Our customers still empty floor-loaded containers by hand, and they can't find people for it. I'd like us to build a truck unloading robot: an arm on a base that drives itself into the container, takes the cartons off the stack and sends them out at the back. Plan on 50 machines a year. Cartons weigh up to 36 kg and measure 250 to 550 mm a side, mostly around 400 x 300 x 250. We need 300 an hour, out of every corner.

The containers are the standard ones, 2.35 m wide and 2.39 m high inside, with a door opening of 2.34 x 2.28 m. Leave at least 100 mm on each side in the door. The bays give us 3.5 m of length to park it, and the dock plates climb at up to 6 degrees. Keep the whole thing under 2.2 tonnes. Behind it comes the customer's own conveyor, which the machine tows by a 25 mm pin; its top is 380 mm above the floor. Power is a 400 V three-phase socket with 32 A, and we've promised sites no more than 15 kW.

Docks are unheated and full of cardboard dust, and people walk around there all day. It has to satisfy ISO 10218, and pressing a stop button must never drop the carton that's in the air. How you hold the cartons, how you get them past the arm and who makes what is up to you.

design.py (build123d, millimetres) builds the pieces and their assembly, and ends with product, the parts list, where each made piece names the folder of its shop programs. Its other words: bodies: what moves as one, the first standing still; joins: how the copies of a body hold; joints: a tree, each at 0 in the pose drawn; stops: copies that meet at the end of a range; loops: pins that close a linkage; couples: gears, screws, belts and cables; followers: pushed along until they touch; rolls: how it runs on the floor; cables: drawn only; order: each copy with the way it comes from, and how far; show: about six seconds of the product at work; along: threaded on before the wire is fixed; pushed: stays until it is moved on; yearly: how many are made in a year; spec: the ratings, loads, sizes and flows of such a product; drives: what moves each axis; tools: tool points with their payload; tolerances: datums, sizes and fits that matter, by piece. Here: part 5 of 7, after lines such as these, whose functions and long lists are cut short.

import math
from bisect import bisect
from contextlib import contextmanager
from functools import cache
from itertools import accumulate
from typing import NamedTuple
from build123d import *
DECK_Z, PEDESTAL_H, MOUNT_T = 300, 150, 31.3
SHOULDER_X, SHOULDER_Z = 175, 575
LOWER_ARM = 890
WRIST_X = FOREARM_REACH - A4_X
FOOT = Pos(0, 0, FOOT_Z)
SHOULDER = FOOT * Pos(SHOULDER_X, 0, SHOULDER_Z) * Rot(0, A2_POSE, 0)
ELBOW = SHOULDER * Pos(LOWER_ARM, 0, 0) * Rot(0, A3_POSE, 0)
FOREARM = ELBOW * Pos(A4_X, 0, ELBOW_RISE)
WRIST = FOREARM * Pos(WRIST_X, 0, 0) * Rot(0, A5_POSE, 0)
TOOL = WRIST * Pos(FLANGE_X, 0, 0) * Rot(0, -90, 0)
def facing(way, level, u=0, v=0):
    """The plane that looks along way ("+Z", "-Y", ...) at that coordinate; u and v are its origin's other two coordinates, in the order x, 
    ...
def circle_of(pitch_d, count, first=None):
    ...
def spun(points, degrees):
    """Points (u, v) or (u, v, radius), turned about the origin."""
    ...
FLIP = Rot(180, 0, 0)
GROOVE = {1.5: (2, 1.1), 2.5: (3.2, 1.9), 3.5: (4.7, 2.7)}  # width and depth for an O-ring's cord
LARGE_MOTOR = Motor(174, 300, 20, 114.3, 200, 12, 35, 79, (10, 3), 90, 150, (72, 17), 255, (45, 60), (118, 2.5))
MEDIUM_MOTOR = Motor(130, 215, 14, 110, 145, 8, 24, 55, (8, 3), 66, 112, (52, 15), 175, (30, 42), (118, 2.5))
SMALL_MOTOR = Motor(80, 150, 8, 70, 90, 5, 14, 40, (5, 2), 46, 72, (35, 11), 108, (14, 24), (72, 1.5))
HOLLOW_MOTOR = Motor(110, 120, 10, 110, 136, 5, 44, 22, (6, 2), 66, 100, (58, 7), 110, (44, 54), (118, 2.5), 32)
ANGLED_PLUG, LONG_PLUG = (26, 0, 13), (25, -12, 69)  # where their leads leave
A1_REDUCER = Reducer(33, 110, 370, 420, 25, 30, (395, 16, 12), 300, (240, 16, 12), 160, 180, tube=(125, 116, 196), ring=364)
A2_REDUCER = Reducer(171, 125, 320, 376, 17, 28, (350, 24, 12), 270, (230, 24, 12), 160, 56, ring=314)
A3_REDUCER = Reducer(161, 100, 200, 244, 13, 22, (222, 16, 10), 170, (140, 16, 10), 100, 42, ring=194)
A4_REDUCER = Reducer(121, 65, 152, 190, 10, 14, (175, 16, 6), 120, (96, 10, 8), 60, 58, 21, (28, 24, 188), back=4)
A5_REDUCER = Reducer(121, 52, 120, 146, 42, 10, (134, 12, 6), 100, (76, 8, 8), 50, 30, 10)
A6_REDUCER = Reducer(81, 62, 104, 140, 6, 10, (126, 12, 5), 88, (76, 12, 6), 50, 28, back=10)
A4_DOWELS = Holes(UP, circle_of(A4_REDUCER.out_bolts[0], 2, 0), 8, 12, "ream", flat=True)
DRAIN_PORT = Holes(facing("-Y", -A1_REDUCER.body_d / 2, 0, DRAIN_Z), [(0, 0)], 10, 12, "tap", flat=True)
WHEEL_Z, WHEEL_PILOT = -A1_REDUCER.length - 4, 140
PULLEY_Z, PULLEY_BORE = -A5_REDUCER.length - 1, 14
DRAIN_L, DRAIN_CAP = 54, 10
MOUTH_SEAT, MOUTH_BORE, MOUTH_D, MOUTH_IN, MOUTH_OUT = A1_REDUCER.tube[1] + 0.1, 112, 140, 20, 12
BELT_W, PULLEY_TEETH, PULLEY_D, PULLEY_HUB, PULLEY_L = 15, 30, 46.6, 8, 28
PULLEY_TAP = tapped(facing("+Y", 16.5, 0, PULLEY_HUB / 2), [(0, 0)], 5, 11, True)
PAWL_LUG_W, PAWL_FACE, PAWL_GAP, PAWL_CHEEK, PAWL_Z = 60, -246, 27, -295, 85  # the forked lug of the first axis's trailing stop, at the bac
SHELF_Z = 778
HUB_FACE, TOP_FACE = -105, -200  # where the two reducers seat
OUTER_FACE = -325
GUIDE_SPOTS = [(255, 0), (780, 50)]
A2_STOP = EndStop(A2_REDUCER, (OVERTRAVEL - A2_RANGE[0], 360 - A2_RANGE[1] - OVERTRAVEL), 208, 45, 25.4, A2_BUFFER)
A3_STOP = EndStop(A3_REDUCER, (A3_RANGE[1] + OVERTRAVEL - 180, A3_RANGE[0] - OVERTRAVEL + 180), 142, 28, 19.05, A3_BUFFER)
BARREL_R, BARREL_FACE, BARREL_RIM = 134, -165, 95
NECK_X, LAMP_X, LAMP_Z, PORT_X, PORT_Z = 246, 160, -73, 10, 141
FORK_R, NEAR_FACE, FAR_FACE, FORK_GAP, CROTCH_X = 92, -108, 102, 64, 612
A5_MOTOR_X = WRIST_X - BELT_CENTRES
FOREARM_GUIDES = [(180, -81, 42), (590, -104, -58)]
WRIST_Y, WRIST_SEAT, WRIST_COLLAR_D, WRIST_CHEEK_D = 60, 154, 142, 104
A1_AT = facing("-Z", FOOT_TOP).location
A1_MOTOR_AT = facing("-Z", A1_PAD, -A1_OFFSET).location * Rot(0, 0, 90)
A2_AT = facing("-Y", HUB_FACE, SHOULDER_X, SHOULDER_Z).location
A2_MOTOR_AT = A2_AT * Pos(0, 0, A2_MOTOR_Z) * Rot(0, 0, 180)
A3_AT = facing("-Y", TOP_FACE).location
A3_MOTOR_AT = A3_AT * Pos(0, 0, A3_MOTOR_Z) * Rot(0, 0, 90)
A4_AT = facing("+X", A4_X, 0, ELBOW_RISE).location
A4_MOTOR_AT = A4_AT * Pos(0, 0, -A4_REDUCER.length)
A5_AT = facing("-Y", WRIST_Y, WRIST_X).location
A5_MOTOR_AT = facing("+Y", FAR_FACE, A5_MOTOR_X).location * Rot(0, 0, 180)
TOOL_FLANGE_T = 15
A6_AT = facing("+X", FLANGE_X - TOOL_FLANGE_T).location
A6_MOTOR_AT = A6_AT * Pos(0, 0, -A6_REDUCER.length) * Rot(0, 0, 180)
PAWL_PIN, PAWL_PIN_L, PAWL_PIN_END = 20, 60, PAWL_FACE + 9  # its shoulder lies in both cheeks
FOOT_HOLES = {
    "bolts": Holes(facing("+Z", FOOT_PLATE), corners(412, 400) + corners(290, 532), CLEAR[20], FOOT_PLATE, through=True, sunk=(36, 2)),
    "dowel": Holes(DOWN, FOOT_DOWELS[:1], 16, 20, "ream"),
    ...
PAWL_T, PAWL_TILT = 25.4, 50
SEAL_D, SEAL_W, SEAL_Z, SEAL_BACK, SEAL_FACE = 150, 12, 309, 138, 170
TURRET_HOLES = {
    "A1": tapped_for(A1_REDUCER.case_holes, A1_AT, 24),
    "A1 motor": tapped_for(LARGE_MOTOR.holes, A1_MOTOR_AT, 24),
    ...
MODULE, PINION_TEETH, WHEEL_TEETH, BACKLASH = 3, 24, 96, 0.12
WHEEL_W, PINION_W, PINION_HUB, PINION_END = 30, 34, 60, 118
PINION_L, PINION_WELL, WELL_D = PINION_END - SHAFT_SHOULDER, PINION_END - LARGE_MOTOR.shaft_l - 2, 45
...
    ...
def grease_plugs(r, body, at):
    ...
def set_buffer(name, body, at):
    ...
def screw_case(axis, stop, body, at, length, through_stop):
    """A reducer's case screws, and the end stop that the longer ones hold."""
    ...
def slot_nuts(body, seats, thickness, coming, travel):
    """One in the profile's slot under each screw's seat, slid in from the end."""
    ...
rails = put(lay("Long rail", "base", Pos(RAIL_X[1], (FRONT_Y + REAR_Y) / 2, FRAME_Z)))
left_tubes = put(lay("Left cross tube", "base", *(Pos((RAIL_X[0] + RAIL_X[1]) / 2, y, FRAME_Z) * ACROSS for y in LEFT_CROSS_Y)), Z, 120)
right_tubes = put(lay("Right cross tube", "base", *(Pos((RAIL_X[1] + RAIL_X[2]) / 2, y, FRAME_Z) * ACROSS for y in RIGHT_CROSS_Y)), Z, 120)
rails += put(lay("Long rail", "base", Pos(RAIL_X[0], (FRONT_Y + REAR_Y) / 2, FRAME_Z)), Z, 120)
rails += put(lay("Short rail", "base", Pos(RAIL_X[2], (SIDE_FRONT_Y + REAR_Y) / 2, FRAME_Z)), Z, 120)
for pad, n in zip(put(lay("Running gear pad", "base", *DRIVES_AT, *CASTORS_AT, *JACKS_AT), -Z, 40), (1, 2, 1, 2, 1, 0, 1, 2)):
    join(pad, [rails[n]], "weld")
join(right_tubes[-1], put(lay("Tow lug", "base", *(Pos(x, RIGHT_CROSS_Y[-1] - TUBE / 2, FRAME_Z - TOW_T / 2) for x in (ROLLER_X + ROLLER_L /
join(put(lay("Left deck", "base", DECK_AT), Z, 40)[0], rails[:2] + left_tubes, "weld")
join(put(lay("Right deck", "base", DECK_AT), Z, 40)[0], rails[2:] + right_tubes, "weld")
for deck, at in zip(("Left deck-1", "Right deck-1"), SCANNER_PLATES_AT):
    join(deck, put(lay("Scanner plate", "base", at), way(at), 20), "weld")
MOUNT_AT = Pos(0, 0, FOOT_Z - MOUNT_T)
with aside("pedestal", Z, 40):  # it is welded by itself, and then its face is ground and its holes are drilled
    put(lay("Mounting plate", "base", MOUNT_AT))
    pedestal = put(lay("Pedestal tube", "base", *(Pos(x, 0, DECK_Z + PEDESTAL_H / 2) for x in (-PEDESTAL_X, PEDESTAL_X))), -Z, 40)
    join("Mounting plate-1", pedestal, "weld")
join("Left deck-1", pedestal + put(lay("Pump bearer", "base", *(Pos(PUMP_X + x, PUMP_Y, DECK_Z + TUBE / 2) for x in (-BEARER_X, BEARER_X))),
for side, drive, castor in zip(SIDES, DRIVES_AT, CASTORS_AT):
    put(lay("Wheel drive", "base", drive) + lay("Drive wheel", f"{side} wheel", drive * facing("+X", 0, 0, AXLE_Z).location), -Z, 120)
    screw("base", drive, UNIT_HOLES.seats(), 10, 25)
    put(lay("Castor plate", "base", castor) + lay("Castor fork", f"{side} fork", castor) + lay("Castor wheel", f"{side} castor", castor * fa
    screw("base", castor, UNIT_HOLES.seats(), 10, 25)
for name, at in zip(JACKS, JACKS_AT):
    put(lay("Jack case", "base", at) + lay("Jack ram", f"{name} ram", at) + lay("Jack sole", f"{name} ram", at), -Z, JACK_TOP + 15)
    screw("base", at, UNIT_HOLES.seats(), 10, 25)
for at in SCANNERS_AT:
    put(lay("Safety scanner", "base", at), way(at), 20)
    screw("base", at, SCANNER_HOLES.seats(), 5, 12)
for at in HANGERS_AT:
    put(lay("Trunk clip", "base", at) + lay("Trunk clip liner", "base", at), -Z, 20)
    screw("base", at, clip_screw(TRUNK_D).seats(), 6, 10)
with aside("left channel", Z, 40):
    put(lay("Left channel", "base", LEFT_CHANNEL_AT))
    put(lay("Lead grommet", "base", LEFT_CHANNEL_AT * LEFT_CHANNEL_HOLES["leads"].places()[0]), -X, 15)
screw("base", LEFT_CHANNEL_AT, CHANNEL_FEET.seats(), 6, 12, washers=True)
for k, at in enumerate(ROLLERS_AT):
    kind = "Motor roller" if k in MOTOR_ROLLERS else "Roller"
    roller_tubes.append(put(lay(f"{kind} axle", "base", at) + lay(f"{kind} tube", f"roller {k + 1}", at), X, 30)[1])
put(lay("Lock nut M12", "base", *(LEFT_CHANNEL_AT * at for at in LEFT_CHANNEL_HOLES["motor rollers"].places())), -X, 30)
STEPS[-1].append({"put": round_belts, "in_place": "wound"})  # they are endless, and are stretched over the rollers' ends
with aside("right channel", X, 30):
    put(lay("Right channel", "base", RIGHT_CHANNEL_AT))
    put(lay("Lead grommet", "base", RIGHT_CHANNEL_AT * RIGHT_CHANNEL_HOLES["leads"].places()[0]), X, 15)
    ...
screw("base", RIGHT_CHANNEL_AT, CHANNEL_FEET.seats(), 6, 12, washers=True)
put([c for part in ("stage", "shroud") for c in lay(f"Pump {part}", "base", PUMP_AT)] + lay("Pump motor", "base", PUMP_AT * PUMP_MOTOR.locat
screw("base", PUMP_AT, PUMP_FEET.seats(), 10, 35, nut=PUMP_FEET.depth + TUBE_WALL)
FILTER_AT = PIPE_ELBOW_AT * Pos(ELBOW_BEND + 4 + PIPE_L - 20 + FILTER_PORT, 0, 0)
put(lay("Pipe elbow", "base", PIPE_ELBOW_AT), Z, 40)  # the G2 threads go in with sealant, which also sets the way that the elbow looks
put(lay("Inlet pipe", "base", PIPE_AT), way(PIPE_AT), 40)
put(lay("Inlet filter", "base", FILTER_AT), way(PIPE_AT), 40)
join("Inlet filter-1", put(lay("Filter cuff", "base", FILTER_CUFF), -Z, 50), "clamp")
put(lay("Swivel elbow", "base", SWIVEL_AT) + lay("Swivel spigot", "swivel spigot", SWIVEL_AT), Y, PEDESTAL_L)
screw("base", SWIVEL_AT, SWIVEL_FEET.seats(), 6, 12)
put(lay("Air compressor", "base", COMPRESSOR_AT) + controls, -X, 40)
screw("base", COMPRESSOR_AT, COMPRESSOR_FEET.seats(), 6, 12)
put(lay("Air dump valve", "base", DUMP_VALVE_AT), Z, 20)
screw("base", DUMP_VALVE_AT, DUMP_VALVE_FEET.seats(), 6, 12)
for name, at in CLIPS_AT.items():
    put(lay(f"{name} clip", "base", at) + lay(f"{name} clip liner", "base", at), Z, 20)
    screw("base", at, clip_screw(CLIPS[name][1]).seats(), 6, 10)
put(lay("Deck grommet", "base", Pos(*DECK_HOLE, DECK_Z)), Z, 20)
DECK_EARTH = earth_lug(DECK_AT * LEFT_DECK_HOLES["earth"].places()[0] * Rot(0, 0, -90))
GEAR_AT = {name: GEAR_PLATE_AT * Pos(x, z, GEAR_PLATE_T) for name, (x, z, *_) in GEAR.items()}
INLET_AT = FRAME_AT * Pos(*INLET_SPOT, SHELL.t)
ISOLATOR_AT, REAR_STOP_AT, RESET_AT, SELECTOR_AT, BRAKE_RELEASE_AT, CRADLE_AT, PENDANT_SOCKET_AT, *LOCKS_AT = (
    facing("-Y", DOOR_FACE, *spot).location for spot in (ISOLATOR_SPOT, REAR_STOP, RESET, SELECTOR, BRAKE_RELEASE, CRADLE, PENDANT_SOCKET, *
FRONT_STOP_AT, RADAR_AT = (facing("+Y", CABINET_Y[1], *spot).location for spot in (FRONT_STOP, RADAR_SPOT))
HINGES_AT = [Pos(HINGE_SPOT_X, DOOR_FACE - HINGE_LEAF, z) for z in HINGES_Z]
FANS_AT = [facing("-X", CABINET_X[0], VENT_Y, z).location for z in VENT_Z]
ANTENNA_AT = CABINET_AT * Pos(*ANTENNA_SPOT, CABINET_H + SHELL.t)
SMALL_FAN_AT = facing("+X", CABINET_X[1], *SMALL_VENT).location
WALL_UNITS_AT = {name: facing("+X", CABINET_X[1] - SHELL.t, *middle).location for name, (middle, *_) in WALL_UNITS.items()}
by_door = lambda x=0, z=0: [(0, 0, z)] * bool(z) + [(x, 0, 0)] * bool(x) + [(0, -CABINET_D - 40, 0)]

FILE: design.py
with aside("cabinet", Z, 60):
    put(lay("Cabinet shell", "base", SHELL_AT))
    join("Cabinet shell-1", put(lay("Cabinet floor", "base", CABINET_AT), -Z, 30) + put(lay("Cabinet roof", "base", CABINET_AT * Pos(0, 0, CABINET_H)), Z, 30), "weld")
    join(put(lay("Door frame", "base", FRAME_AT), -Y, 20)[0], ["Cabinet shell-1", "Cabinet floor-1", "Cabinet roof-1"], "weld")
    rivet_nuts("Cabinet shell-1", [SHELL_AT * at for at in SHELL_HOLES["hinges"].behind()])
    CORNER_POST_AT, post_seats = Pos(*POST_AT, DECK_Z), [SHELL_AT * at * Rot(0, 0, 90) for at in SHELL_HOLES["post"].seats()]
    STRIP_AT = facing("+Y", POST_AT[1] + PROFILE / 2, POST_AT[0], 1420).location * Rot(0, 0, 90)
    with aside("corner post", Y, 30):
        put(lay("Corner post", "base", CORNER_POST_AT))
        slot_nuts("base", post_seats, SHELL.t, Z, CORNER_POST_L)
        slot_nuts("base", [GUSSET_AT * at * Rot(0, 0, 90) for at in GUSSET_HOLES["post"].seats()], GUSSET.t + GUSSET_SPACER, Z, CORNER_POST_L)
        slot_nuts("base", [STRIP_AT * at for at in lamp_ears(STRIP[0]).seats()], 4, Z, CORNER_POST_L)
        put(lay("Light strip", "base", STRIP_AT) + lay("Light strip diffuser", "base", STRIP_AT * Pos(0, 0, STRIP[1])), Y, 30)
        screw("base", STRIP_AT, lamp_ears(STRIP[0]).seats(), 6, 14)
    screw("base", Pos(), post_seats, 6, 14)
    BOOM_AT, boom_seats = facing("+X", BOOM_X, POST_AT[1], BOOM_Z).location, [SHELL_AT * at for at in SHELL_HOLES["boom"].seats()]
    LAMP_AT = facing("-Z", BOOM_Z - PROFILE / 2, 720, POST_AT[1]).location
    with aside("lamp boom", X + Y, 40):
        put(lay("Lamp boom", "base", BOOM_AT))
        slot_nuts("base", boom_seats + [GUSSET_AT * at for at in GUSSET_HOLES["boom"].behind()], SHELL.t, X, BOOM_L)
        slot_nuts("base", [LAMP_AT * at for at in lamp_ears(BOOM_LAMP[0]).seats()[::-1]], 4, X, BOOM_L)
        put(lay("Boom lamp", "base", LAMP_AT) + lay("Boom lamp diffuser", "base", LAMP_AT * Pos(0, 0, BOOM_LAMP[1])), -Z, 30)
        screw("base", LAMP_AT, lamp_ears(BOOM_LAMP[0]).seats(), 6, 14)
        put(lay("Boom gusset", "base", GUSSET_AT), -Y, 30)
        screw("base", GUSSET_AT, GUSSET_HOLES["boom"].behind(), 6, 14)
    screw("base", Pos(), boom_seats, 6, 14)
    put(lay("Gusset spacer", "base", *(GUSSET_AT * at for at in GUSSET_HOLES["post"].behind())), Y, 30, out=[tuple(X * 40)])
    screw("base", GUSSET_AT, GUSSET_HOLES["post"].seats(), 6, 20)
    BAND_AT = facing("+X", CABINET_X[1]).location
    put(lay("Wall band", "base", BAND_AT), X, 20)
    screw("base", BAND_AT, BAND_HOLES["wall"].seats(), 5, 16, nut=BAND_T + SHELL.t, out=by_door(-40))
    put(lay("Lead grommet", "base", facing("+Y", CABINET_Y[1], *LAMP_HOLE).location), Y, 15)
    at = facing("+Y", CABINET_Y[1], ENTRY_X, ENTRY_Z).location
    put(lay("Cable gland frame", "base", at), Y, 20)
    screw("base", at, ENTRY_HOLES.seats(), 5, 16, sunk=ENTRY_T, nut=FLANGE_T + SHELL.t, out=by_door(z=140))
    put(lay("Supply inlet", "base", INLET_AT), -Y, 50)
    screw("base", INLET_AT, INLET_HOLES.seats(), 4, 16, nut=FLANGE_T + SHELL.t)
    put(lay("Emergency stop box", "base", FRONT_STOP_AT) + lay("Emergency stop button", "front stop button", FRONT_STOP_AT), Y, 20)
    screw("base", FRONT_STOP_AT, STOP_HOLES.seats(), 4, 16, sunk=STOP_H, nut=STOP_FLOOR + SHELL.t, out=by_door(60))
    put(lay("Presence radar", "base", RADAR_AT), Y, 20)
    screw("base", RADAR_AT, RADAR_HOLES.seats(), 4, 16, nut=RADAR_HOLES.depth + SHELL.t)
    put(lay("Plate spacer", "base", *(SHELL_AT * at for at in SHELL_HOLES["gear plate"].places())), -Y, 15)
    screw("base", SHELL_AT, SHELL_HOLES["gear plate"].behind(), 6, 10)
    with aside("gear plate", -Y, 620, [(0, -30, 0), (23, 0, 0)]):
        put(lay("Gear plate", "base", GEAR_PLATE_AT))
        for name, at in GEAR_AT.items():
            put(lay(name, "base", at), -Y, 30)
            screw("base", at, gear_ears(name).seats(), 4, 10)
    screw("base", GEAR_PLATE_AT, GEAR_PLATE_HOLES["spacers"].seats(), 6, 14)
    for at in FANS_AT:
        put(lay("Filter fan", "base", at), -X, VENT_DEPTH + 10)
        screw("base", at, VENT_HOLES.seats(), 4, 16, sunk=20, nut=FLANGE_T + SHELL.t)
    put(lay("Roof antenna", "base", ANTENNA_AT), Z, 20)
    screw("base", ANTENNA_AT, ANTENNA_TAPS.places(SHELL.t), 4, 10)
    put(lay("Small filter fan", "base", SMALL_FAN_AT), X, 60)
    screw("base", SMALL_FAN_AT, SMALL_VENT_HOLES.seats(), 4, 16, sunk=15, nut=FLANGE_T + SHELL.t, out=by_door(-40))
    for name, at in WALL_UNITS_AT.items():
        put(lay(name, "base", at), -Y, CABINET_D, [(-70, 0, 0)])
        screw("base", at, wall_unit_taps(name).places(SHELL.t), 4, 10)
screw("base", CABINET_AT, FLOOR_HOLES["deck"].seats(), 8, 16, out=by_door(z=160))
FLOOR_EARTH = earth_lug(CABINET_AT * FLOOR_HOLES["earth"].places()[0] * Rot(0, 0, 90), out=by_door(-40, 160))
put(lay("Kick panel", "base", KICK_AT), X, 30)
screw("base", KICK_AT, KICK_HOLES["feet"].seats(), 6, 10)
screw("base", KICK_AT, KICK_HOLES["top"].seats(), 5, 55, nut=KICK_X + KICK.t - CABINET_X[1] + SHELL.t, out=by_door(-20))
put(lay("Arm controller", "base", CABINET_AT * CONTROLLER_AT), -Y, CABINET_D, [(0, 0, 5), (30, 0, 0), (0, 0, 145)])
screw("base", CABINET_AT * CONTROLLER_AT, CONTROLLER_FEET.seats(), 6, 14, washers=True, out=by_door(40, 490))
join("Door frame-1", put(lay("Door seal", "base", FRAME_AT * Pos(0, 0, SHELL.t)), -Y, 20), "glue")
with aside("door", -Y, 70):
    put(lay("Cabinet door", "door", DOOR_AT))
    rivet_nuts("Cabinet door-1", [DOOR_AT * at for at in DOOR_HOLES["locks"].behind()], "door")
    for at in HINGES_AT:
        put(lay("Door hinge post", "base", at) + lay("Door hinge strap", "door", at), -Y, 40)
        screw("door", at, HINGE_STRAP_HOLES.seats(), 5, 14, nut=HINGE_LEAF + DOOR.t)
    put(lay("Isolator body", "door", ISOLATOR_AT), Y, 60)
    put(lay("Isolator plate", "door", ISOLATOR_AT) + lay("Isolator knob", "isolator knob", ISOLATOR_AT), -Y, 20)
    screw("door", ISOLATOR_AT, ISOLATOR_HOLES.seats(), 4, 12)
    put(lay("Emergency stop box", "door", REAR_STOP_AT) + lay("Emergency stop button", "rear stop button", REAR_STOP_AT), -Y, 20)
    for name, at in (("Reset button", RESET_AT), ("Mode selector", SELECTOR_AT), ("Brake release unit", BRAKE_RELEASE_AT)):
        put(lay(name, "door", at), -Y, 20)
    for at in (REAR_STOP_AT, RESET_AT, SELECTOR_AT, BRAKE_RELEASE_AT):
        screw("door", at, STOP_HOLES.seats(), 4, 16, sunk=STOP_H, nut=STOP_FLOOR + DOOR.t)
    for name, at, holes in (("Pendant cradle", CRADLE_AT, CRADLE_HOLES), ("Pendant socket", PENDANT_SOCKET_AT, PENDANT_SOCKET_HOLES)):
        put(lay(name, "door", at), -Y, 25)
        screw("door", at, holes.seats(), 4, 16, sunk=5, nut=FLANGE_T + DOOR.t)
    DOOR_EARTH = earth_lug(DOOR_AT * DOOR_HOLES["earth"].places()[0], False, "door")
    screw("door", DOOR_AT, DOOR_HOLES["earth"].behind(), 6, 14, nut=DOOR.t + EARTH_STACK)
for at in HINGES_AT:
    screw("base", at, HINGE_FOOT_HOLES.seats(), 5, 16)
for n, at in enumerate(LOCKS_AT, 1):
    put(lay("Door lock case", "door", at) + lay("Door lock cam", f"cam {n}", at), -Y, 40, [(-18, 0, 0)])
    screw("door", at, LOCK_HOLES.seats(), 5, 16)
put(lay("Teach pendant", "pendant", CRADLE_AT), Z, CRADLE_DEPTH + PENDANT_BOOT + 10)

# ---------------------------------------------------------------- the arm
A1, A1_MOTOR, A2, A2_MOTOR = (FOOT * at for at in (A1_AT, A1_MOTOR_AT, A2_AT, A2_MOTOR_AT))
A3, A3_MOTOR, A4, A4_MOTOR = (ELBOW * at for at in (A3_AT, A3_MOTOR_AT, A4_AT, A4_MOTOR_AT))
A5, A5_MOTOR, A6, A6_MOTOR = FOREARM * A5_AT, FOREARM * A5_MOTOR_AT, WRIST * A6_AT, WRIST * A6_MOTOR_AT
A5_OUTPUT, FLANGE_AT = WRIST * facing("-Y", WRIST_Y).location, TOOL * Pos(0, 0, TOOL_FLANGE_T) * FLIP
SHELF_AT = FOOT * Pos(0, 0, SHELF_Z)
CAMERA_PLATE_AT = SHELF_AT * facing("+Y", POST_Y + PROFILE / 2, POST_X, CAMERA_Z).location * Rot(0, 0, -90)
CAMERA_AT, POST_ANGLE_AT = CAMERA_PLATE_AT * Pos(0, -CAMERA_BACK, CAMERA_PLATE_T), SHELF_AT * Pos(POST_X, POST_Y - PROFILE / 2, SHELF_T)
PAWL_AXIS = FOOT * facing("-Y", PAWL_FACE - PAWL_GAP / 2, 0, PAWL_Z).location

SLEEVE_CLIP_AT = FOOT * HOSE_BRACKET_AT * HOSE_BRACKET.frame(1) * SLEEVE_SEAT
A4_PLUG, A5_PLUG, A6_PLUG = A4_MOTOR * HOLLOW_MOTOR.socket.location * Rot(0, 0, -45), A5_MOTOR * SMALL_MOTOR.socket.location * Rot(0, 0, -90), A6_MOTOR * SMALL_MOTOR.socket.location * Rot(0, 0, -116)
ARM_GUIDES = [SHOULDER * facing("-Y", OUTER_FACE - 1, x, z).location for x, z in GUIDE_SPOTS]
FOREARM_GUIDES_AT = [FOREARM * facing("-Y", y, x, z).location * Rot(0, 0, turn) for (x, y, z), turn in zip(FOREARM_GUIDES, (15, 175))]
GLAND_AT = ELBOW * Pos(PORT_X, 0, PORT_Z)
MAST, CAMERA_ARM_AT = FOOT * MAST_AT, FOOT * facing("-Y", MAST_Y + MAST_PAD_FACE + CAMERA_ARM_T).location
join("Mounting plate-1", put(lay("Foot dowel", "base", *(MOUNT_AT * at for at in MOUNT_HOLES["dowels"].places(-18))), Z, 25), "press")
with aside("arm", Z, 60):
    put(lay("Turret", "turret", FOOT))
    join("Turret-1", put(lay("Turret shaft seal", "turret", FOOT * Pos(0, 0, SEAL_Z)), -Z, 180), "press")
    for name in ("A1 oil", "A1 fill", "A1 level", "A2 oil"):
        put(lay("Oil plug, thread sealant", "turret", *(FOOT * at for at in TURRET_HOLES[name].places(-5))), TURRET_HOLES[name].plane.z_dir, 25)
    with aside("first reducer", -Z, 220):
        put(lay_reducer("A1", A1_REDUCER, "turret", "base", A1))
        WHEEL_AT = A1 * Pos(0, 0, WHEEL_Z) * FLIP
        put(lay("A1 wheel", "A1 input", WHEEL_AT), Z, 100)
        screw("A1 input", WHEEL_AT, WHEEL_HOLES["screws"].seats(), 8, 45)
    screw("turret", A1, A1_REDUCER.case_holes.seats(), 12, 50)
    put(lay("Drain tube", "turret", A1 * DRAIN_PORT.places()[0]) + lay("Drain cap", "turret", A1 * DRAIN_PORT.places()[0]), Y, DRAIN_L + 15)
    for at in (A1 * Pos(0, 0, 4), A1 * Pos(0, 0, -A1_REDUCER.tube[2]) * FLIP):
        join("A1 reducer carrier-1", put(lay("Bell mouth", "base", at), way(at), MOUTH_IN + 5), "press")
    put(lay("Foot", "base", FOOT), -Z, 30)
    screw("base", FOOT, FOOT_HOLES["reducer"].seats(), 12, 45)
    for at in FOOT_HOLES["buffers"].places():
        set_buffer("Pawl buffer", "base", FOOT * at)
    put(lay("Stop pawl", "pawl", PAWL_AXIS * Pos(0, 0, -PAWL_T / 2) * Rot(0, 0, -PAWL_TILT)), Z, 80)
    put(lay("Pawl pin", "base", FOOT * FOOT_HOLES["pawl pin"].places()[0]), -Y, PAWL_PIN_L + 30)
    with aside("first motor", Z, 130):
        half_tooth = 180 / PINION_TEETH
        put(lay_motor("Large motor", LARGE_MOTOR, "turret", "A1 rotor", A1_MOTOR, half_tooth))
        PINION_AT = A1_MOTOR * Rot(0, 0, half_tooth) * Pos(0, 0, PINION_END) * FLIP
        put(lay("A1 pinion", "A1 rotor", PINION_AT), -Z, LARGE_MOTOR.shaft_l + 10)
        at = PINION_AT * Pos(0, 0, PINION_WELL) * FLIP
        put(lay("Pinion end plate", "A1 rotor", at), -Z, PINION_WELL + 10)
        screw("A1 rotor", at, [Pos(0, 0, END_PLATE_T)], LARGE_MOTOR.screw, 35, sunk=PINION_WELL)
    screw("turret", A1_MOTOR, LARGE_MOTOR.holes.seats(), 12, 40)
    with aside("hose bracket", -Y, 30):
        put(lay("Hose bracket", "turret", FOOT * HOSE_BRACKET_AT))
        put(lay("Sleeve clip", "turret", SLEEVE_CLIP_AT) + lay("Sleeve clip liner", "turret", SLEEVE_CLIP_AT), X, 20)
        screw("turret", SLEEVE_CLIP_AT, clip_screw(HOSE_D).seats(), 6, 10)
    screw("turret", FOOT * HOSE_BRACKET_AT, hose_bracket_holes()["turret"].seats(), 8, 20)
    put(lay_reducer("A2", A2_REDUCER, "turret", "lower arm", A2, SHOULDER * facing("-Y", HUB_FACE).location), -Y, 260)
    screw_case("A2", A2_STOP, "turret", A2, 50, 65)
    motor_with_gear("A2", "Large motor", "turret", A2_MOTOR, 260)
    screw("turret", A2_MOTOR, LARGE_MOTOR.holes.seats(), 12, 40)
    put(lay("Turret bracket", "turret", FOOT * BRACKET_AT), Y, 30)
    screw("turret", FOOT * BRACKET_AT, BRACKET_HOLES["turret"].seats(), 8, 20)
    with aside("shelf", Z, 100):
        put(lay("Shelf", "turret", SHELF_AT))
        put(lay("Junction box", "turret", SHELF_AT), -Z, 20)
        screw("turret", SHELF_AT, SHELF_HOLES["box"].seats(), 6, 16)
        put(lay("Shelf grommet", "turret", SHELF_AT * SHELF_HOLES["leads"].places()[0]), Z, 20)
        put(lay("Camera post", "turret", SHELF_AT * Pos(POST_X, POST_Y, SHELF_T)), Z, 20)
        screw("turret", SHELF_AT, SHELF_HOLES["post"].behind(), 8, 20)
        slot_nuts("turret", [POST_ANGLE_AT * at * Rot(0, 0, 90) for at in ANGLE_HOLES["post"].seats()], ANGLE_T, Z, POST_L)
        put(lay("Post angle", "turret", POST_ANGLE_AT), Z - Y, 20)
        screw("turret", POST_ANGLE_AT, ANGLE_HOLES["shelf"].seats(), 6, 12)
        screw("turret", POST_ANGLE_AT, ANGLE_HOLES["post"].seats(), 6, 14)
        slot_nuts("turret", [CAMERA_PLATE_AT * at for at in CAMERA_PLATE_HOLES["post"].seats()], CAMERA_PLATE_T, Z, POST_L)
        put(lay("Camera plate", "turret", CAMERA_PLATE_AT), Y, 20)
        screw("turret", CAMERA_PLATE_AT, CAMERA_PLATE_HOLES["post"].seats(), 6, 14)
        put(lay("Depth camera", "turret", CAMERA_AT), Y, 20)
        screw("turret", CAMERA_AT, CAMERA_EARS.seats(), 6, 10)
    screw("turret", SHELF_AT, SHELF_HOLES["drum"].seats(), 8, 20)
    screw("turret", SHELF_AT, SHELF_HOLES["bracket"].seats(), 6, 16)
    put(lay("Lower arm", "lower arm", SHOULDER), -Y, 40)
    screw("lower arm", SHOULDER, LOWER_ARM_HOLES["A2"].seats(), 12, 45, washers=True)
    ARM_EARTH = earth_lug(SHOULDER * LOWER_ARM_HOLES["earth"].places()[0] * Rot(0, 0, 170), body="lower arm")
    put(lay("Hose guide", "lower arm", *ARM_GUIDES), -Y, 30)
    with aside("elbow", Y, 30):
        put(lay("Elbow housing", "elbow", ELBOW))
        put(lay("Oil plug, thread sealant", "elbow", *(ELBOW * at for at in ELBOW_HOLES["clamps"].places(-2))), Y, 180)
        for at in (ELBOW * ELBOW_HOLES[name].places(-1)[0] for name in ("fill", "drain")):
            put(lay("Oil plug, thread sealant", "elbow", at), way(at), 20)
        put(lay_reducer("A3", A3_REDUCER, "elbow", "lower arm", A3, SHOULDER * facing("-Y", TOP_FACE, LOWER_ARM).location), -Y, 130)
        screw_case("A3", A3_STOP, "elbow", A3, 40, 50)
        motor_with_gear("A3", "Medium motor", "elbow", A3_MOTOR, 280)
        screw("elbow", A3_MOTOR, MEDIUM_MOTOR.holes.seats(), 8, 30)
        put(lay("Conduit gland", "elbow", GLAND_AT), way(GLAND_AT), 40)
        put(lay("Lamp bracket", "elbow", ELBOW * LAMP_BRACKET_AT), -way(ELBOW), 20)
        screw("elbow", ELBOW * LAMP_BRACKET_AT, LAMP_BRACKET_HOLES["elbow"].seats(), 8, 16)
        for at in (ELBOW * bar for bar in BARS_AT):
            put(lay("Elbow lamp", "elbow", at) + lay("Elbow lamp lens", "elbow", at), -Y, 20)
            screw("elbow", at, BAR_TAPS.places(LAMP_BRACKET.t), 5, 10)
    screw("lower arm", SHOULDER, LOWER_ARM_HOLES["A3"].seats(), 10, 40, washers=True)
    with aside("forearm", way(ELBOW, X), 200):
        put(lay("Forearm", "forearm", FOREARM))
        with aside("wrist", way(FOREARM, X), 200):
            put(lay("Wrist body", "wrist", WRIST))
            with aside("sixth drive", way(A6), 230):
                put(lay_reducer("A6", A6_REDUCER, "wrist", "tool", A6))
                grease_plugs(A6_REDUCER, "wrist", A6)
                motor_with_gear("A6", "Small motor", "wrist", A6_MOTOR, 50)
                screw("wrist", A6_MOTOR, SMALL_MOTOR.holes.seats(), 5, 16)
            screw("wrist", A6, A6_REDUCER.case_holes.seats(), 5, 20)
        with aside("fifth reducer", Y, 70):
            put(lay_reducer("A5", A5_REDUCER, "forearm", "wrist", A5, A5_OUTPUT))
            at = A5 * Pos(0, 0, PULLEY_Z) * FLIP
            put(lay("Toothed pulley", "A5 input", at), Y, 40)
            put(lay("Pulley set screw, thread lock", "A5 input", at * PULLEY_TAP.places(0.5)[0]), way(at * PULLEY_TAP.places()[0]), 15)
        screw("forearm", A5, A5_REDUCER.case_holes.behind(), 6, 20)
        screw("wrist", A5_OUTPUT, A5_REDUCER.out_holes.seats(), 8, 55)
        TRUNNION_AT = WRIST * facing("-Y", -WRIST_Y).location
        with aside("trunnion", -Y, 60):
            put(lay("Trunnion", "wrist", TRUNNION_AT))
            at = FOREARM * facing("-Y", BEARING_Y, WRIST_X).location
            put(lay("Wrist bearing outer ring", "forearm", at) + lay("Wrist bearing inner ring", "wrist", at), Y, 40)
            join("Trunnion-1", ["Wrist bearing inner ring-1"], "press")
        screw("wrist", TRUNNION_AT, TRUNNION_HOLES["screws"].seats(), 5, 40)
        put(lay("Long motor plug", "wrist", A6_PLUG) + lay("Long coupling nut", "wrist", A6_PLUG), -Y, 90)
        with aside("fifth motor", Y, 140, [(0, 30, 0), tuple(way(FOREARM, X) * 7)]):
            put(lay_motor("Small motor", SMALL_MOTOR, "forearm", "A5 rotor", A5_MOTOR))
            put(lay("Angled motor plug", "forearm", A5_PLUG) + lay("Coupling nut", "forearm", A5_PLUG), way(A5_PLUG), 12)
            put(lay("Motor plate", "forearm", A5_MOTOR), Y, 50)
            screw("forearm", A5_MOTOR, SMALL_MOTOR.holes.seats(), 5, 14)
            at = A5_MOTOR * Pos(0, 0, WRIST_Y - PULLEY_Z - FAR_FACE)
            put(lay("Toothed pulley", "A5 rotor", at), Y, 40)
            put(lay("Pulley set screw, thread lock", "A5 rotor", at * PULLEY_TAP.places(0.5)[0]), way(at * PULLEY_TAP.places()[0]), 15)
        screw("forearm", A5_MOTOR, MOTOR_PLATE_HOLES["forearm"].seats(), 5, 16, washers=True)
        STEPS[-1].append({"put": lay("Toothed belt", "forearm", FOREARM * facing("+Y", WRIST_Y - PULLEY_Z + (PULLEY_HUB + PULLEY_L) / 2, A5_MOTOR_X).location), "in_place": "wound"})  # it is endless, and goes on with the motor's pulley before the plate is drawn back
        at = FOREARM * facing("+Y", FAR_FACE, WRIST_X).location
        put(lay("Belt cover", "forearm", at), Y, 60)
        screw("forearm", at, BELT_COVER_HOLES["screws"].seats(), 4, 30)
        at = FOREARM * facing("-Y", NEAR_FACE, WRIST_X).location
        put(lay("Wrist cover", "forearm", at), -Y, 20)
        screw("forearm", at, WRIST_COVER_HOLES["screws"].seats(), 5, 14)
        with aside("fourth reducer", -way(A4), 20):
            put(lay_reducer("A4", A4_REDUCER, "elbow", "forearm", A4))
            grease_plugs(A4_REDUCER, "elbow", A4)
            for name, at in zip(("Forearm dowel", "Forearm diamond pin"), A4_DOWELS.places(-DOWEL_SET)):
                join("A4 reducer carrier-1", put(lay(name, "forearm", A4 * at), way(A4), 15), "press")
        screw("forearm", A4, A4_REDUCER.out_holes.seats(), 8, 60)
        motor_with_gear("A4", "Hollow motor", "elbow", A4_MOTOR, 180)
        screw("elbow", A4_MOTOR, HOLLOW_MOTOR.holes.seats(), 5, 20)
    screw("elbow", A4, A4_REDUCER.case_holes.seats(), 6, 25, 80)
    put(lay("Angled motor plug", "elbow", A4_PLUG) + lay("Coupling nut", "elbow", A4_PLUG), way(A4_PLUG), 80, [tuple(way(A4_PLUG) * 10), tuple(way(ELBOW, X) * -12)])
    put(lay("Offset hose guide", "forearm", *FOREARM_GUIDES_AT), -Y, 30)
    at = ELBOW * facing("+Y", BARREL_RIM).location
    put(lay("Elbow cover", "elbow", at), Y, 80)
    screw("elbow", at, COVER_HOLES["screws"].seats(), 5, 16)
    put(lay("Tool flange", "tool", FLANGE_AT), way(A6), 15)
    screw("tool", FLANGE_AT, TOOL_FLANGE_HOLES["reducer"].seats(), 6, 20)
    with aside("sensor mast", Y, 150, first=[tuple(Z * 10)]):
        put(lay("Sensor mast", "turret", MAST))
        put(lay("Mast grommet", "turret", MAST * facing("+X", MAST_H, MAST_LEADS_X).location), Z, 20)
        put(lay("Camera arm", "turret", CAMERA_ARM_AT), Y, 20)
        screw("turret", CAMERA_ARM_AT, CAMERA_ARM_HOLES["mast"].behind(), 8, 30)
        for name, (at, _) in MAST_UNITS.items():
            lenses = lay("Camera head lens", "turret", *(CAMERA_ARM_AT * at * lens.location for lens in HEAD_LENSES)) if name == "Camera head" else []
            put(lay(name, "turret", CAMERA_ARM_AT * at) + lenses, -Y, 30)
            screw("turret", CAMERA_ARM_AT, CAMERA_ARM_HOLES[name].behind(), 6, 25)
    screw("turret", SHELF_AT, SHELF_HOLES["mast"].behind(), 8, 20)
screw("base", FOOT, FOOT_HOLES["bolts"].seats(), 20, 55, 60)
put(lay("Guard stay", "base", STAY_AT), Z, 30)
screw("base", STAY_AT, STAY_HOLES["foot"].seats(), 6, 10)
for which, holes in GUARD_HOLES.items():
    put(lay(f"{which.title()} guard", "base", GUARD_AT), Z, 30)
    screw("base", GUARD_AT, holes["screws"].seats(), 5, 14, nut=GUARD.t + CHANNEL.t)
screw("base", GUARD_AT, GUARD_HOLES["front"]["stay"].seats(), 5, 14, nut=GUARD.t + STAY.t)

# ---------------------------------------------------------------- the gripper
TOOL_X, TOOL_Z = way(TOOL, X), way(TOOL)
join("Tool flange-1", put(lay("Tool dowel", "tool", FLANGE_AT * TOOL_FLANGE_HOLES["dowel"].places(-8)[0]), -TOOL_Z, 15), "press")


def press_dowels(piece, at, *groups):
    for group in groups:
        join(piece, put(lay("Frame dowel", "tool", *(at * place for place in group.places(-DOWEL_SET))), way(at, group.plane.z_dir), 15), "press")


with aside("adapter", -TOOL_Z, 20):
    press_dowels(put(lay("Adapter", "tool", TOOL))[0], TOOL, ADAPTER_HOLES["dowels"])
screw("tool", TOOL, ADAPTER_HOLES["flange"].seats(), 8, 30, sunk=12)
CARRIER_AT = TOOL * Pos(0, 0, -ADAPTER_T - CARRIER_T)
MAIN, SWING, CHEST = TOOL * MAIN_AT, TOOL * SWING_AT, TOOL * Pos(MAIN_X, 0, CHEST_Z)
MAIN_LID, SWING_LID, CHEST_TOP = MAIN * Pos(0, 0, LID_TOP - LID_T), SWING * Pos(0, 0, LID_TOP - LID_T), CHEST * Pos(0, 0, CHEST_T + GASKET_T)
NEAR_SIDE, FAR_SIDE = (TOOL * facing("-Y", y).location for y in (-GRIP_W / 2, GRIP_W / 2 + SIDE_T))
BOARD_BASE = NEAR_SIDE * Pos(*BOARD_AT, SIDE_T)
CYLINDER_AT = TOOL * Plane((CYLINDER_PIN[0], 0, CYLINDER_PIN[1]), x_dir=Y.cross(v := Vector(CRANK_PIN[0] - CYLINDER_PIN[0], 0, CRANK_PIN[1] - CYLINDER_PIN[1])), z_dir=v).location
AIR_VALVE_AT, TRUSS_AT, INLET_BLOCK = NEAR_SIDE * Pos(*AIR_VALVE_SPOT, SIDE_T), NEAR_SIDE * Pos(0, 0, SIDE_T), CHEST_TOP * INLET_BLOCK_AT
SPIGOT_AT = INLET_BLOCK * INLET_SLOPE.location
CUFF_AT = SPIGOT_AT * Pos(0, 0, CUFF_Z) * Rot(0, 0, -80)
VALVES_AT = [MAIN_LID * at for at in MAIN_LID_HOLES["valves"].places()]
SWING_VALVE_AT = CHEST_TOP * CHEST_LID_HOLES["valves"].places()[0] * Rot(0, 0, SWING_VALVE_TURN)
FEED_AT = CHEST_TOP * facing("+X", SWING_VALVE_SPOT[0] - FEED_START - FEED_L, SWING_VALVE_SPOT[1], CHEST_LID + FEED_H).location
FEED_ELBOW_AT, SWING_FITTING_AT = FEED_AT * Pos(0, 0, -FEED_SOCKET) * Rot(0, 0, 215), SWING * SWING_PORT.places()[0] * Rot(0, 0, 25)
BANJO_AT = SWING_FITTING_AT * Pos(0, 0, BANJO_Z)
TAILS_AT = [at * facing("+X", 0).location for at in (FEED_ELBOW_AT, BANJO_AT)]
SENSORS_AT = [MAIN_LID * at for at in MAIN_LID_HOLES["sensors"].places()]
SWING_SENSOR_AT = SWING_LID * SWING_LID_HOLES["sensors"].places()[0]

BARBS_AT = [CHEST * at for at in CHEST_HOLES["outlets"].places()]
CARTON_SENSOR_AT = MAIN * Pos(*CARTON_SENSOR_SPOT)


def seal_with_gasket(name, body, at, spots):
    put(lay(f"{name} gasket", body, at * Pos(0, 0, (GASKET_T - GASKET_FREE) / 2)), way(at), 20)
    put(lay("Gasket washer", body, *(at * Pos(x, y) for x, y in spots)), way(at), 20)


def cup_plate(name, body, at, rows):
    put(lay(f"{name} manifold", body, at))
    cups = manifold_holes(rows)["cups"]
    for (x, _), place in zip(cups.spots, cups.places()):
        kind = "Sensing" if x in sensed(rows) and place.position.Y > SENSING_WALL[1] else "Suction"
        put(lay(f"{kind} cup fitting", body, at * place * FLIP) + lay(f"{kind} cup", body, at * place * FLIP), -way(at), 20)
    seal_with_gasket(name, body, at * Pos(0, 0, MANIFOLD_T), lid_spots(rows))
    put(lay(f"{name} lid", body, at * Pos(0, 0, LID_TOP - LID_T)), way(at), 20)


def flanged_valve(name, body, at):
    put(lay("Valve O-ring", body, at * Pos(0, 0, GROOVE[2.5][1] / 2)), way(at), 20)
    put(lay(name, body, at), way(at), 20)
    screw(body, at, VALVE_HOLES.seats(), 5, 40, sunk=VALVE_HOLES.sunk[1])


def hose_end(fitting, body, tail):
    join(fitting, put(lay("Hose ferrule", body, tail * Pos(0, 0, TAIL_END - 30)), way(tail), 35), "clamp")


def edge_on(y, thickness):
    """The place of a plate that stands along the gripper, centred on y."""
    return TOOL * facing("-Y", y + thickness / 2).location


def bushed(name, body, spot, coming):
    with aside(name.lower(), coming, 20):
        plate = put(lay(name, body, edge_on(0, CRANK_T)))[0]
        join(plate, put(lay("Pivot bush", body, TOOL * facing("+Y", -PIVOT_BUSH[1] / 2, *spot).location), Y, 20), "press")


def clevis_pin(body, spot):
    at = TOOL * facing("-Y", -CLEVIS_W / 2, *spot).location
    put(lay("Clevis pin", body, at), -Y, 60)
    put(lay("Lock nut M12", body, at * Pos(0, 0, -CLEVIS_W) * FLIP), Y, 25)


def side_plate(name, plate, out):
    """It goes on its dowels from outside."""
    with aside(name, out, 40):
        copy = put(lay("Side plate", "tool", plate))[0]
        inward = lambda y, spot: TOOL * facing("+Y" if out.Y < 0 else "-Y", out.Y * y, *spot).location
        join(copy, put(lay("Hinge bush", "tool", inward(GRIP_W / 2, (HINGE_X, HINGE_Z))), -out, 15), "press")


with aside("gripper", -TOOL_Z, 20):
    cup_plate("Main", "tool", MAIN, MAIN_ROWS)
    press_dowels("Main manifold-1", MAIN, *side_dowels(MANIFOLD_T / 2, MANIFOLD_DOWEL_X).values())
    screw("tool", MAIN_LID, [at for at, (x, y) in zip(MAIN_LID_HOLES["screws"].seats(), lid_spots(MAIN_ROWS)) if y or MAIN_X + x not in LUG_X], 6, 20)
    put(lay("Carton sensor", "tool", CARTON_SENSOR_AT), TOOL_Z, 50)
    put(lay("Sensor nut", "tool", CARTON_SENSOR_AT * Pos(0, 0, LID_TOP)), TOOL_Z, 25)
    put(lay("Sensor nut", "tool", CARTON_SENSOR_AT * FLIP), -TOOL_Z, CUP_H + 5)
    bushed("Cylinder lug", "tool", CYLINDER_PIN, TOOL_Z)
    screw("tool", edge_on(0, CRANK_T), LUG_HOLES["screws"].seats(), 6, 35)
    with aside("cylinder", TOOL_Z, 60):
        put(lay("Cylinder barrel", "cylinder", CYLINDER_AT) + lay("Piston rod", "piston", CYLINDER_AT)
            + lay("Cylinder throttle", "cylinder", *(CYLINDER_AT * Pos(0, 0, z) for z in PORTS_Z)) + lay("Cylinder switch", "cylinder", *(CYLINDER_AT * Pos(0, 0, z) for z in SWITCHES_Z)))
        put(lay("Rod clevis", "piston", CYLINDER_AT * Pos(0, 0, PIN_SPAN)), way(CYLINDER_AT), 35)
    clevis_pin("cylinder", CYLINDER_PIN)
    for at in VALVES_AT:
        flanged_valve("Zone valve", "tool", at)
    put(lay("Vacuum sensor", "tool", *SENSORS_AT), TOOL_Z, 20)
    side_plate("near side", NEAR_SIDE, -Y)
    screw("tool", NEAR_SIDE, SIDE_HOLES["manifold"].seats(), 6, 20)
    with aside("carrier", Y, 20):
        press_dowels(put(lay("Carrier plate", "tool", CARRIER_AT))[0], CARRIER_AT, *(CARRIER_HOLES[f"side dowels {sign}"] for sign in "+-"))
    screw("tool", NEAR_SIDE, SIDE_HOLES["carrier"].seats(), 8, 25)
    with aside("vacuum chest", Y + TOOL_Z, 10):
        put(lay("Vacuum chest", "tool", CHEST))
        put(lay("Hose barb", "tool", *BARBS_AT), -TOOL_Z, 20)
        seal_with_gasket("Chest", "tool", CHEST * Pos(0, 0, CHEST_T), CHEST_SPOTS)
        with aside("chest lid", TOOL_Z, 20):
            put(lay("Chest lid", "tool", CHEST_TOP))
            put(lay("Inlet O-ring", "tool", INLET_BLOCK * Pos(0, 0, GROOVE[2.5][1] / 2)), TOOL_Z, 20)
            put(lay("Inlet block", "tool", INLET_BLOCK), TOOL_Z, 20)
            screw("tool", CHEST_TOP, CHEST_LID_HOLES["inlet block"].behind(), 5, 16)
        screw("tool", CHEST_TOP, CHEST_LID_HOLES["screws"].seats(), 6, 20)
        flanged_valve("Swing valve", "tool", SWING_VALVE_AT)
        put(lay("Spigot O-ring", "tool", SPIGOT_AT * Pos(0, 0, GROOVE[2.5][1] / 2)), way(SPIGOT_AT), 20)
        put(lay("Hose spigot", "tool", SPIGOT_AT), way(SPIGOT_AT), 20)
        screw("tool", SPIGOT_AT, SPIGOT_HOLES["screws"].seats(), 5, 16)
        join("Hose spigot-1", put(lay("Hose cuff", "tool", CUFF_AT), way(SPIGOT_AT), 50), "clamp")
        with aside("end clamp", way(SPIGOT_AT), 30):
            put(lay("Clamp post", "tool", INLET_BLOCK * CLAMP_POST_AT))
            put(lay("Hose end clamp", "tool", INLET_BLOCK * END_CLAMP_AT), way(INLET_BLOCK * END_CLAMP_AT), 20)
        screw("tool", INLET_BLOCK * CLAMP_POST_AT, CLAMP_POST_HOLES["lid"].seats(), 6, 20)
        with aside("feed tube", -TOOL_X, FEED_SOCKET + 5):
            feed_tube = put(lay("Feed tube", "tool", FEED_AT))[0]
            join(feed_tube, put(lay("Tube clip", "tool", TRUSS_AT * Pos(*TRUSS_TOP)), -TOOL_X, FEED_L), "clamp")
            join(feed_tube, put(lay("Feed elbow", "tool", FEED_ELBOW_AT), -TOOL_X, FEED_SOCKET + 5), "clamp")
            hose_end("Feed elbow-1", "tool", TAILS_AT[0])
        join(feed_tube, ["Swing valve-1"], "clamp")
    screw("tool", NEAR_SIDE, SIDE_HOLES["chest"].seats()[1:], 6, 20)
    side_plate("far side", FAR_SIDE, Y)
    screw("tool", FAR_SIDE, SIDE_HOLES["manifold"].behind() + SIDE_HOLES["chest"].behind(), 6, 20)
    screw("tool", FAR_SIDE, SIDE_HOLES["carrier"].behind(), 8, 25)
    put(lay("Hose truss", "tool", TRUSS_AT), -Y, 20)
    for name, length in (("chest", 25), ("side", 14), ("clip", 16)):
        screw("tool", TRUSS_AT, TRUSS_HOLES[name].seats(), 6, length)
    put(lay("Air valve", "tool", AIR_VALVE_AT), -Y, 20)
    screw("tool", AIR_VALVE_AT, AIR_VALVE_HOLES.seats(), 5, 30)
    with aside("swing plate", -TOOL_Z, 60):
        cup_plate("Swing", "swing plate", SWING, SWING_ROWS)
        screw("swing plate", SWING_LID, SWING_LID_HOLES["screws"].seats()[:3], 6, 20)
        for y in (-EDGE_Y, EDGE_Y):
            put(lay("Hinge arm", "swing plate", edge_on(y, ARM_T)), -TOOL_X, 20)
            screw("swing plate", edge_on(y, ARM_T), HINGE_ARM_HOLES["screws"].seats(), 6, 50)
        bushed("Crank arm", "swing plate", CRANK_PIN, -TOOL_X)
        screw("swing plate", edge_on(0, CRANK_T), CRANK_HOLES["screws"].seats(), 6, 80)
        put(lay("Swing fitting", "swing plate", SWING_FITTING_AT) + lay("Swing banjo", "banjo", BANJO_AT), -Y, 20)
        hose_end("Swing banjo-1", "banjo", TAILS_AT[1])
        put(lay("Vacuum sensor", "swing plate", SWING_SENSOR_AT), -TOOL_X, 20)
    for sign in "-+":
        at = TOOL * facing(sign + "Y", float(sign + "1") * (EDGE_Y + ARM_T / 2 + 12), HINGE_X, HINGE_Z).location
        put(lay("Hinge pin", "swing plate", at), way(at), 35)
    clevis_pin("piston", CRANK_PIN)
    put(lay("Board standoff", "tool", *(BOARD_BASE * Pos(u, v) for u, v in BOARD_SPOTS)), -Y, 15)
    put(lay("Valve board", "tool", BOARD_BASE * Pos(0, 0, BOARD_LIFT)), -Y, 20)
    screw("tool", BOARD_BASE, [Pos(u, v, BOARD_LIFT + BOARD_T) for u, v in BOARD_SPOTS], 3, 6)
    with aside("board cover", -Y, 45):
        put(lay("Board cover", "tool", BOARD_BASE))
        put(lay("Valve lead grommet", "tool", BOARD_BASE * facing("+X", BOX_X).location) + lay("Supply lead grommet", "tool", BOARD_BASE * facing("-Y", BOX_Y + BOX_WALL).location)
            + lay("Switch lead grommet", "tool", BOARD_BASE * facing("-Y", -BOX_Y).location), Y, 35)
    screw("tool", BOARD_BASE, BOX_HOLES["screws"].seats(), 4, 12)
for side in (1, -1):
    screw("tool", CARRIER_AT, [at for at in CARRIER_HOLES["adapter"].behind() if side * at.position.Y > 0], 8, 40, out=[tuple(TOOL_X * -200 + Y * side * 150)])
CARTON_AT = TOOL * Pos(HINGE_X + HINGE_Z - LIP_Z, 0, LIP_Z)
put(lay("Carton", "tool", CARTON_AT), TOOL_X - TOOL_Z, 40)
PROTECTOR_AT = SHOULDER * facing("+X", 478, -404, 90).location * Rot(-12, 0, 0)
put(lay("Hose protector", "protector", PROTECTOR_AT), -Y, 40)
WEAR_RING_AT = TOOL * Plane((169, -112, 172), x_dir=(-0.6, 0.8, 0), z_dir=(0.8, 0.6, 0.5)).location
put(lay("Hose wear ring", "wear ring", WEAR_RING_AT), -Y, 40)

# ================================================================ cables and hoses
# Rails: 400 V three-phase, 32 A, from the supply inlet through the isolator to the main switch unit (breaker, RCD, a breaker for each branch, two contactors).
#   Behind the contactors: the arm controller (560 V link, 25 A) and the wheel drive amplifier (2 x 1.5 kW). Ahead of them, so that a stop drops no carton:
#   the pump starter (pump 5.5 kW, 11 A; compressor 750 W) and the power supply. 24 V, 40 A from the power supply, a fuse for each branch, to the safety controller,
#   the fans, the computer, whose outputs feed lamps, cameras and valve board (5 A), the logic of arm controller (3 A), wheel drive amplifier, roller drive card and pump starter (1 A together),
#   which no stop switches off, and the low-voltage contactor unit (two contactors in series, 30 A).
#   Behind that unit: the roller motors (3 x 3 A), or else the four jacks of 4 A, and the wheels' brakes.
#   The pump must not run backwards: on a socket with two phases swapped, or one missing, the starter's phase-sequence relay keeps pump and compressor off and tells the computer.
# Arm controller -> trunk cable -> junction box -> power and brake lead (yellow) and resolver lead (green) of A1 and A2; -> arm conduit -> gland -> the same pair for A3, and one hybrid lead each for A4 to A6.
#   The leads of A5 and A6 are threaded from the wrist with their crimped contacts ahead, which then latch into the gland, so no plug passes the fourth axis.
# Wheel drive amplifier -> both wheel motors with brakes and encoders, and the four jacks, which are set together before the arm is let move.
# Computer -> radio router (data and 24 V in one lead), with its antenna on the roof, and temperature sensor; -> arm controller -> trunk cable -> junction box -> depth camera on the post, and up the mast to camera head, overview camera and distance sensor;
#   -> junction box -> conduit -> the elbow's two light bars; -> field bus to roller drive card and wheel drive amplifier; -> pump starter;
#   -> first axis -> hose's sleeve -> gripper's cuff -> valve board (24 V and RS-485) -> five zone valves, the air valve, five vacuum sensors, the carton sensor and the cylinder's two switches.
# Three stop buttons, the pendant's stop button and enabling switches, the mode selector, two laser scanners and the radar (two channels each) and the reset button -> safety controller.
#   A stop is of category 1: the drives brake on their ramps, and after 0.8 s come safe torque off at arm controller and wheel drive amplifier, the low-voltage contactor unit and the air dump valve; a stop button also drops
#   the 400 V contactors. Then the brakes hold, the jacks' screws lock themselves, and with the air let off the check valves block the swing plate's cylinder where it is.
#   The scanners watch the floor all round, and the radar deck and conveyor; no reset is taken while one of them sees a person.
#   In manual mode they are muted, and the arm moves at 250 mm/s at most while an enabling switch is held. Brake release unit -> arm controller's brake terminals, with or without the mains.
# Air: compressor -> dump valve with regulator, 7 bar -> first axis -> hose's sleeve -> gripper's cuff -> air valve -> throttles -> cylinder.
# Earth: inlet -> earth bar on the gear plate -> cabinet, door and chassis; arm, pump and compressor by a core of their leads; junction box -> lower arm.
CABLES = []
BLACK, YELLOW, GREEN, BLUE, EARTH = "#17181b plastic", "#d9cf2e plastic", "#1aa39a plastic", "#2a6fd0 plastic", "#8fb52a plastic"


def on(body, frame=Pos()):
    """Makes points of a cable's way that lie on that body, in that frame, with a heading if it is set."""
    return lambda x, y, z, heading=None: (body, point(frame, x, y, z), heading and way(frame, Vector(heading)))


def cable(d, finish, *points):
    through = []
    for k, (body, p, heading) in enumerate(points):
        ahead = (points[k + 1][1] - p).normalized() if k + 1 < len(points) else Vector()
        behind = (p - points[k - 1][1]).normalized() if k else Vector()
        through.append([body, tuple(p), tuple((heading or ahead + behind).normalized())])
    CABLES.append({"d": d, "finish": finish, "through": through})


base, turret, arm, elbow, forearm, wrist, tool = (on(*pair) for pair in (("base", Pos()), ("turret", FOOT), ("lower arm", SHOULDER), ("elbow", ELBOW), ("forearm", FOREARM), ("wrist", WRIST), ("tool", TOOL)))
UPWARD, DOWNWARD, AHEAD, BACK, RIGHT, LEFT = (0, 0, 1), (0, 0, -1), (0, 1, 0), (0, -1, 0), (1, 0, 0), (-1, 0, 0)


def plug(body, at, m, which, leaving=False):
    return on(body, at)(*m.plug(which), RIGHT if leaving else LEFT)


def guided(body, at, middle=STRAIGHT_GUIDE, heading=RIGHT):
    return on(body, at)(0, *middle, heading)


def clipped(name):
    x, d, _ = CLIPS[name]
    return base(x, CLIP_Y, DECK_Z + clip_middle(d), AHEAD)


def gear_side(name, top, shift=0, leaving=True):
    """A terminal on top of a unit on the gear plate (1), or under it (-1)."""
    _, _, w, h, d = GEAR[name]
    return on("base", GEAR_AT[name])(shift, top * h / 2, 0.7 * d, (0, top if leaving else -top, 0))


A1_AHEAD = 90  # the middle of the first axis's range looks into the container
HOLLOW_L = 350  # from the foot's underside: the length over which the cables wind round the hose


def up_the_hollow(r, bearing):
    """A cable beside the hose, at that bearing on the turret. It stands straight at the middle of A1's range and winds half a turn either way, for which it draws 25 mm from its bend on the deck."""
    for body, z, angle in (("base", 0, bearing + A1_AHEAD), ("turret", HOLLOW_L, bearing)):
        spot, lean = spun([(r, 0), (0, -r * math.radians(A1_AHEAD))], angle)
        yield on(body, FOOT)(*spot, z, (*lean, HOLLOW_L))


# The vacuum hose is a spiral hose that bends to a radius of 75. It runs bare to the swivel and up the first axis; from the turret's clip on, a corrugated sleeve holds it with the gripper's air line and bus cable.
# The sleeve slides in its guides: the wrist draws its slack from the loop beside the shoulder, whose weight takes it back. What lies in the sleeve isn't drawn
swivel, sleeve = on("base", SWIVEL_AT), on("turret", SLEEVE_CLIP_AT * Pos(0, 0, clip_middle(HOSE_D)))
cable(BARE_HOSE_D, BLACK, on("base", FILTER_AT)(0, 0, -FILTER_DROP, DOWNWARD), base(-380, -1140, 500), base(-330, -1400, 350), base(-120, -1610, 328, RIGHT), base(55, -1400, 328, AHEAD), clipped("Hose"), swivel(0, -SWIVEL_REACH, SWIVEL_Z, AHEAD))
cable(BARE_HOSE_D, BLACK, on("swivel spigot", SWIVEL_AT)(0, 0, SWIVEL_TOP, UPWARD), turret(0, 0, 265, UPWARD), turret(-28, -148, 412, (-0.15, -1, 0)), sleeve(0, 20, 0, BACK))
cable(HOSE_D, BLACK, sleeve(0, 20, 0, BACK), sleeve(0, -20, 0, BACK), turret(-20, -390, 378), turret(45, -520, 425), turret(120, -570, 515), turret(152, -542, 625), guided("lower arm", ARM_GUIDES[0]),
      on("protector", PROTECTOR_AT)(0, 0, -68, UPWARD), on("protector", PROTECTOR_AT)(0, 0, 68, UPWARD), arm(612, -404, 106), guided("lower arm", ARM_GUIDES[1]), elbow(90, -375, 22), elbow(270, -280, 60), guided("forearm", FOREARM_GUIDES_AT[0], OFFSET_GUIDE),
      forearm(290, -153, 97), forearm(412, -168, -7), forearm(503, -168, -96), guided("forearm", FOREARM_GUIDES_AT[1], OFFSET_GUIDE, LEFT), forearm(765, -192, -108), *(on("wear ring", WEAR_RING_AT)(0, 0, z, UPWARD) for z in (-16, 16)),
      tool(238, -60, 192), on("tool", INLET_BLOCK * END_CLAMP_AT)(-16, 0, STRAIGHT_GUIDE[1], RIGHT), on("tool", SPIGOT_AT)(0, 0, SPIGOT_H, DOWNWARD))
CONTROLLER = on("base", CABINET_AT * CONTROLLER_AT)
cable(CONDUIT_D, BLACK, on("turret", SHELF_AT)(-48, -2, -72, DOWNWARD), turret(-58, -75, 605), turret(-95, -165, 535), turret(-95, -280, 472), turret(20, -348, 445), turret(130, -360, 480), arm(0, -325, -10), arm(120, -268, -20), arm(240, -243, 0), arm(480, -262, 0), arm(760, -264, 0, RIGHT),
      arm(860, -295, 15), arm(925, -355, 45), elbow(-25, -310, 120), elbow(5, -180, 172), on("elbow", GLAND_AT)(0, -GLAND_REACH, GLAND_RISE, AHEAD))
box = on("turret", SHELF_AT)
cable(6, YELLOW, box(*EARTH_GLAND, -72, DOWNWARD), turret(-82, -100, 650), turret(-70, -200, 560), turret(-30, -285, 495), turret(70, -285, 495), arm(-45, -185, 22), ARM_EARTH)
for which, finish, d, y in ((1, YELLOW, 12, -8), (-1, GREEN, 9, 30)):
    rear = 256 - 8 * which
    cable(d, finish, box(-88, y, -35, LEFT), turret(55 - rear, -60, 735), turret(-rear, -125, 680), turret(-rear, -140, 540), turret(55 - rear, -150, 470), turret(-172, -162, 565), plug("turret", A1_MOTOR, LARGE_MOTOR, which))
    cable(d, finish, box(-48 + 18 * which, 140, -35, AHEAD), turret(-70 + 15 * which, 290, 690), turret(-45, 415, SHOULDER_Z + 19 * which), plug("turret", A2_MOTOR, LARGE_MOTOR, which))
    gland, z = on("elbow", GLAND_AT), 5 * which
    cable(7, finish, gland(z, 7, -24, DOWNWARD), elbow(3 * z, 45, 96), elbow(3 * z, 85, 108), plug("elbow", A3_MOTOR, MEDIUM_MOTOR, which))


def coil(turns=1.5, steps=9):
    """A6's lead lies as a clock spring under the wrist cover, which winds up as A5 turns back."""
    for k in range(1, steps + 1):
        angle, r = math.radians(205 + 360 * turns * (1 - k / steps)), min(29 + 7.5 * k, 40 + 2.3 * k, 112 - 6.3 * k)
        yield forearm(WRIST_X + r * math.cos(angle), -106 + 3 * max(k + 3 - steps, 0), r * math.sin(angle))


through_a4 = lambda y: [gland(-6, y, -24, DOWNWARD), elbow(46, y, 76), forearm(-A4_REDUCER.tube[2], y, 0, RIGHT), forearm(30, y, 0, RIGHT)]
cable(9, YELLOW, gland(7, 0, -24, DOWNWARD), elbow(28, 22, 92), elbow(52, 56, 90), on("elbow", A4_PLUG)(*ANGLED_PLUG, LEFT))
cable(9, YELLOW, *through_a4(5.5), forearm(380, 0, 20), forearm(460, -58, 8), on("forearm", A5_PLUG)(*ANGLED_PLUG, LEFT))
cable(9, YELLOW, on("wrist", A6_PLUG)(*LONG_PLUG, BACK), *coil(), forearm(WRIST_X - 78, -87, -6), forearm(640, -84, 0, LEFT), forearm(560, -78, -8), forearm(400, -45, -15),
      *((body, p, heading and -heading) for body, p, heading in through_a4(-5.5)[::-1]))
cable(6, BLACK, box(-20, 140, -15, AHEAD), turret(-10, 330, 765), turret(10, POST_Y + 20, 820), on("turret", CAMERA_AT)(-46, 0, 20, RIGHT))
for k, (name, (at, _)) in enumerate(MAST_UNITS.items()):
    x, y = (MAST_LEADS_X + circle_of(8, 3)[k][0], MAST_Y + circle_of(8, 3)[k][1])
    behind_mast = [[(-225, 372, 1470), (-190, 362, 1385)], [(-232, 380, 1470), (-190, 385, 1290), (-95, 385, 1318), (-40, 385, 1368), (30, 392, 1320)], [(-244, 380, 1470), (-236, 380, 1230), (-165, 362, 1112)]][k]
    cable(6, BLACK, box(-70 + 14 * k, 140, -38, AHEAD), turret(-130 + 10 * k, 230 + 8 * k, 722), turret(x, y, SHELF_Z - 10, UPWARD), turret(x, y, MAST_Z + MAST_H + 8, UPWARD), turret(x, y + 45, MAST_Z + MAST_H + 40, AHEAD),
          *(turret(*p) for p in behind_mast), on("turret", CAMERA_ARM_AT * at * UNIT_PLUGS[name].location)(0, 0, 0, DOWNWARD))
bar_ends = [[on("elbow", ELBOW * at)(0, side * (BAR_L / 2 + BAR_GLAND), BAR_T / 2, heading) for side in (1, -1)] for at, heading in zip(BARS_AT, (BACK, AHEAD))]
cable(5, "white plastic", on("elbow", GLAND_AT)(25, 0, GLAND_RISE, RIGHT), elbow(120, -64, 156), elbow(150, -112, 60), elbow(168, -92, -30), bar_ends[0][0])
cable(5, "white plastic", bar_ends[0][1], elbow(52, -50, -238), elbow(90, -50, -248), bar_ends[1][1])

# on the gripper
for valve, barb in zip(VALVES_AT, BARBS_AT):
    cable(19, BLACK, on("tool", barb)(0, 0, 22, UPWARD), on("tool", valve)(0, 0, 72, DOWNWARD))
swinging = on("swing plate", TOOL)
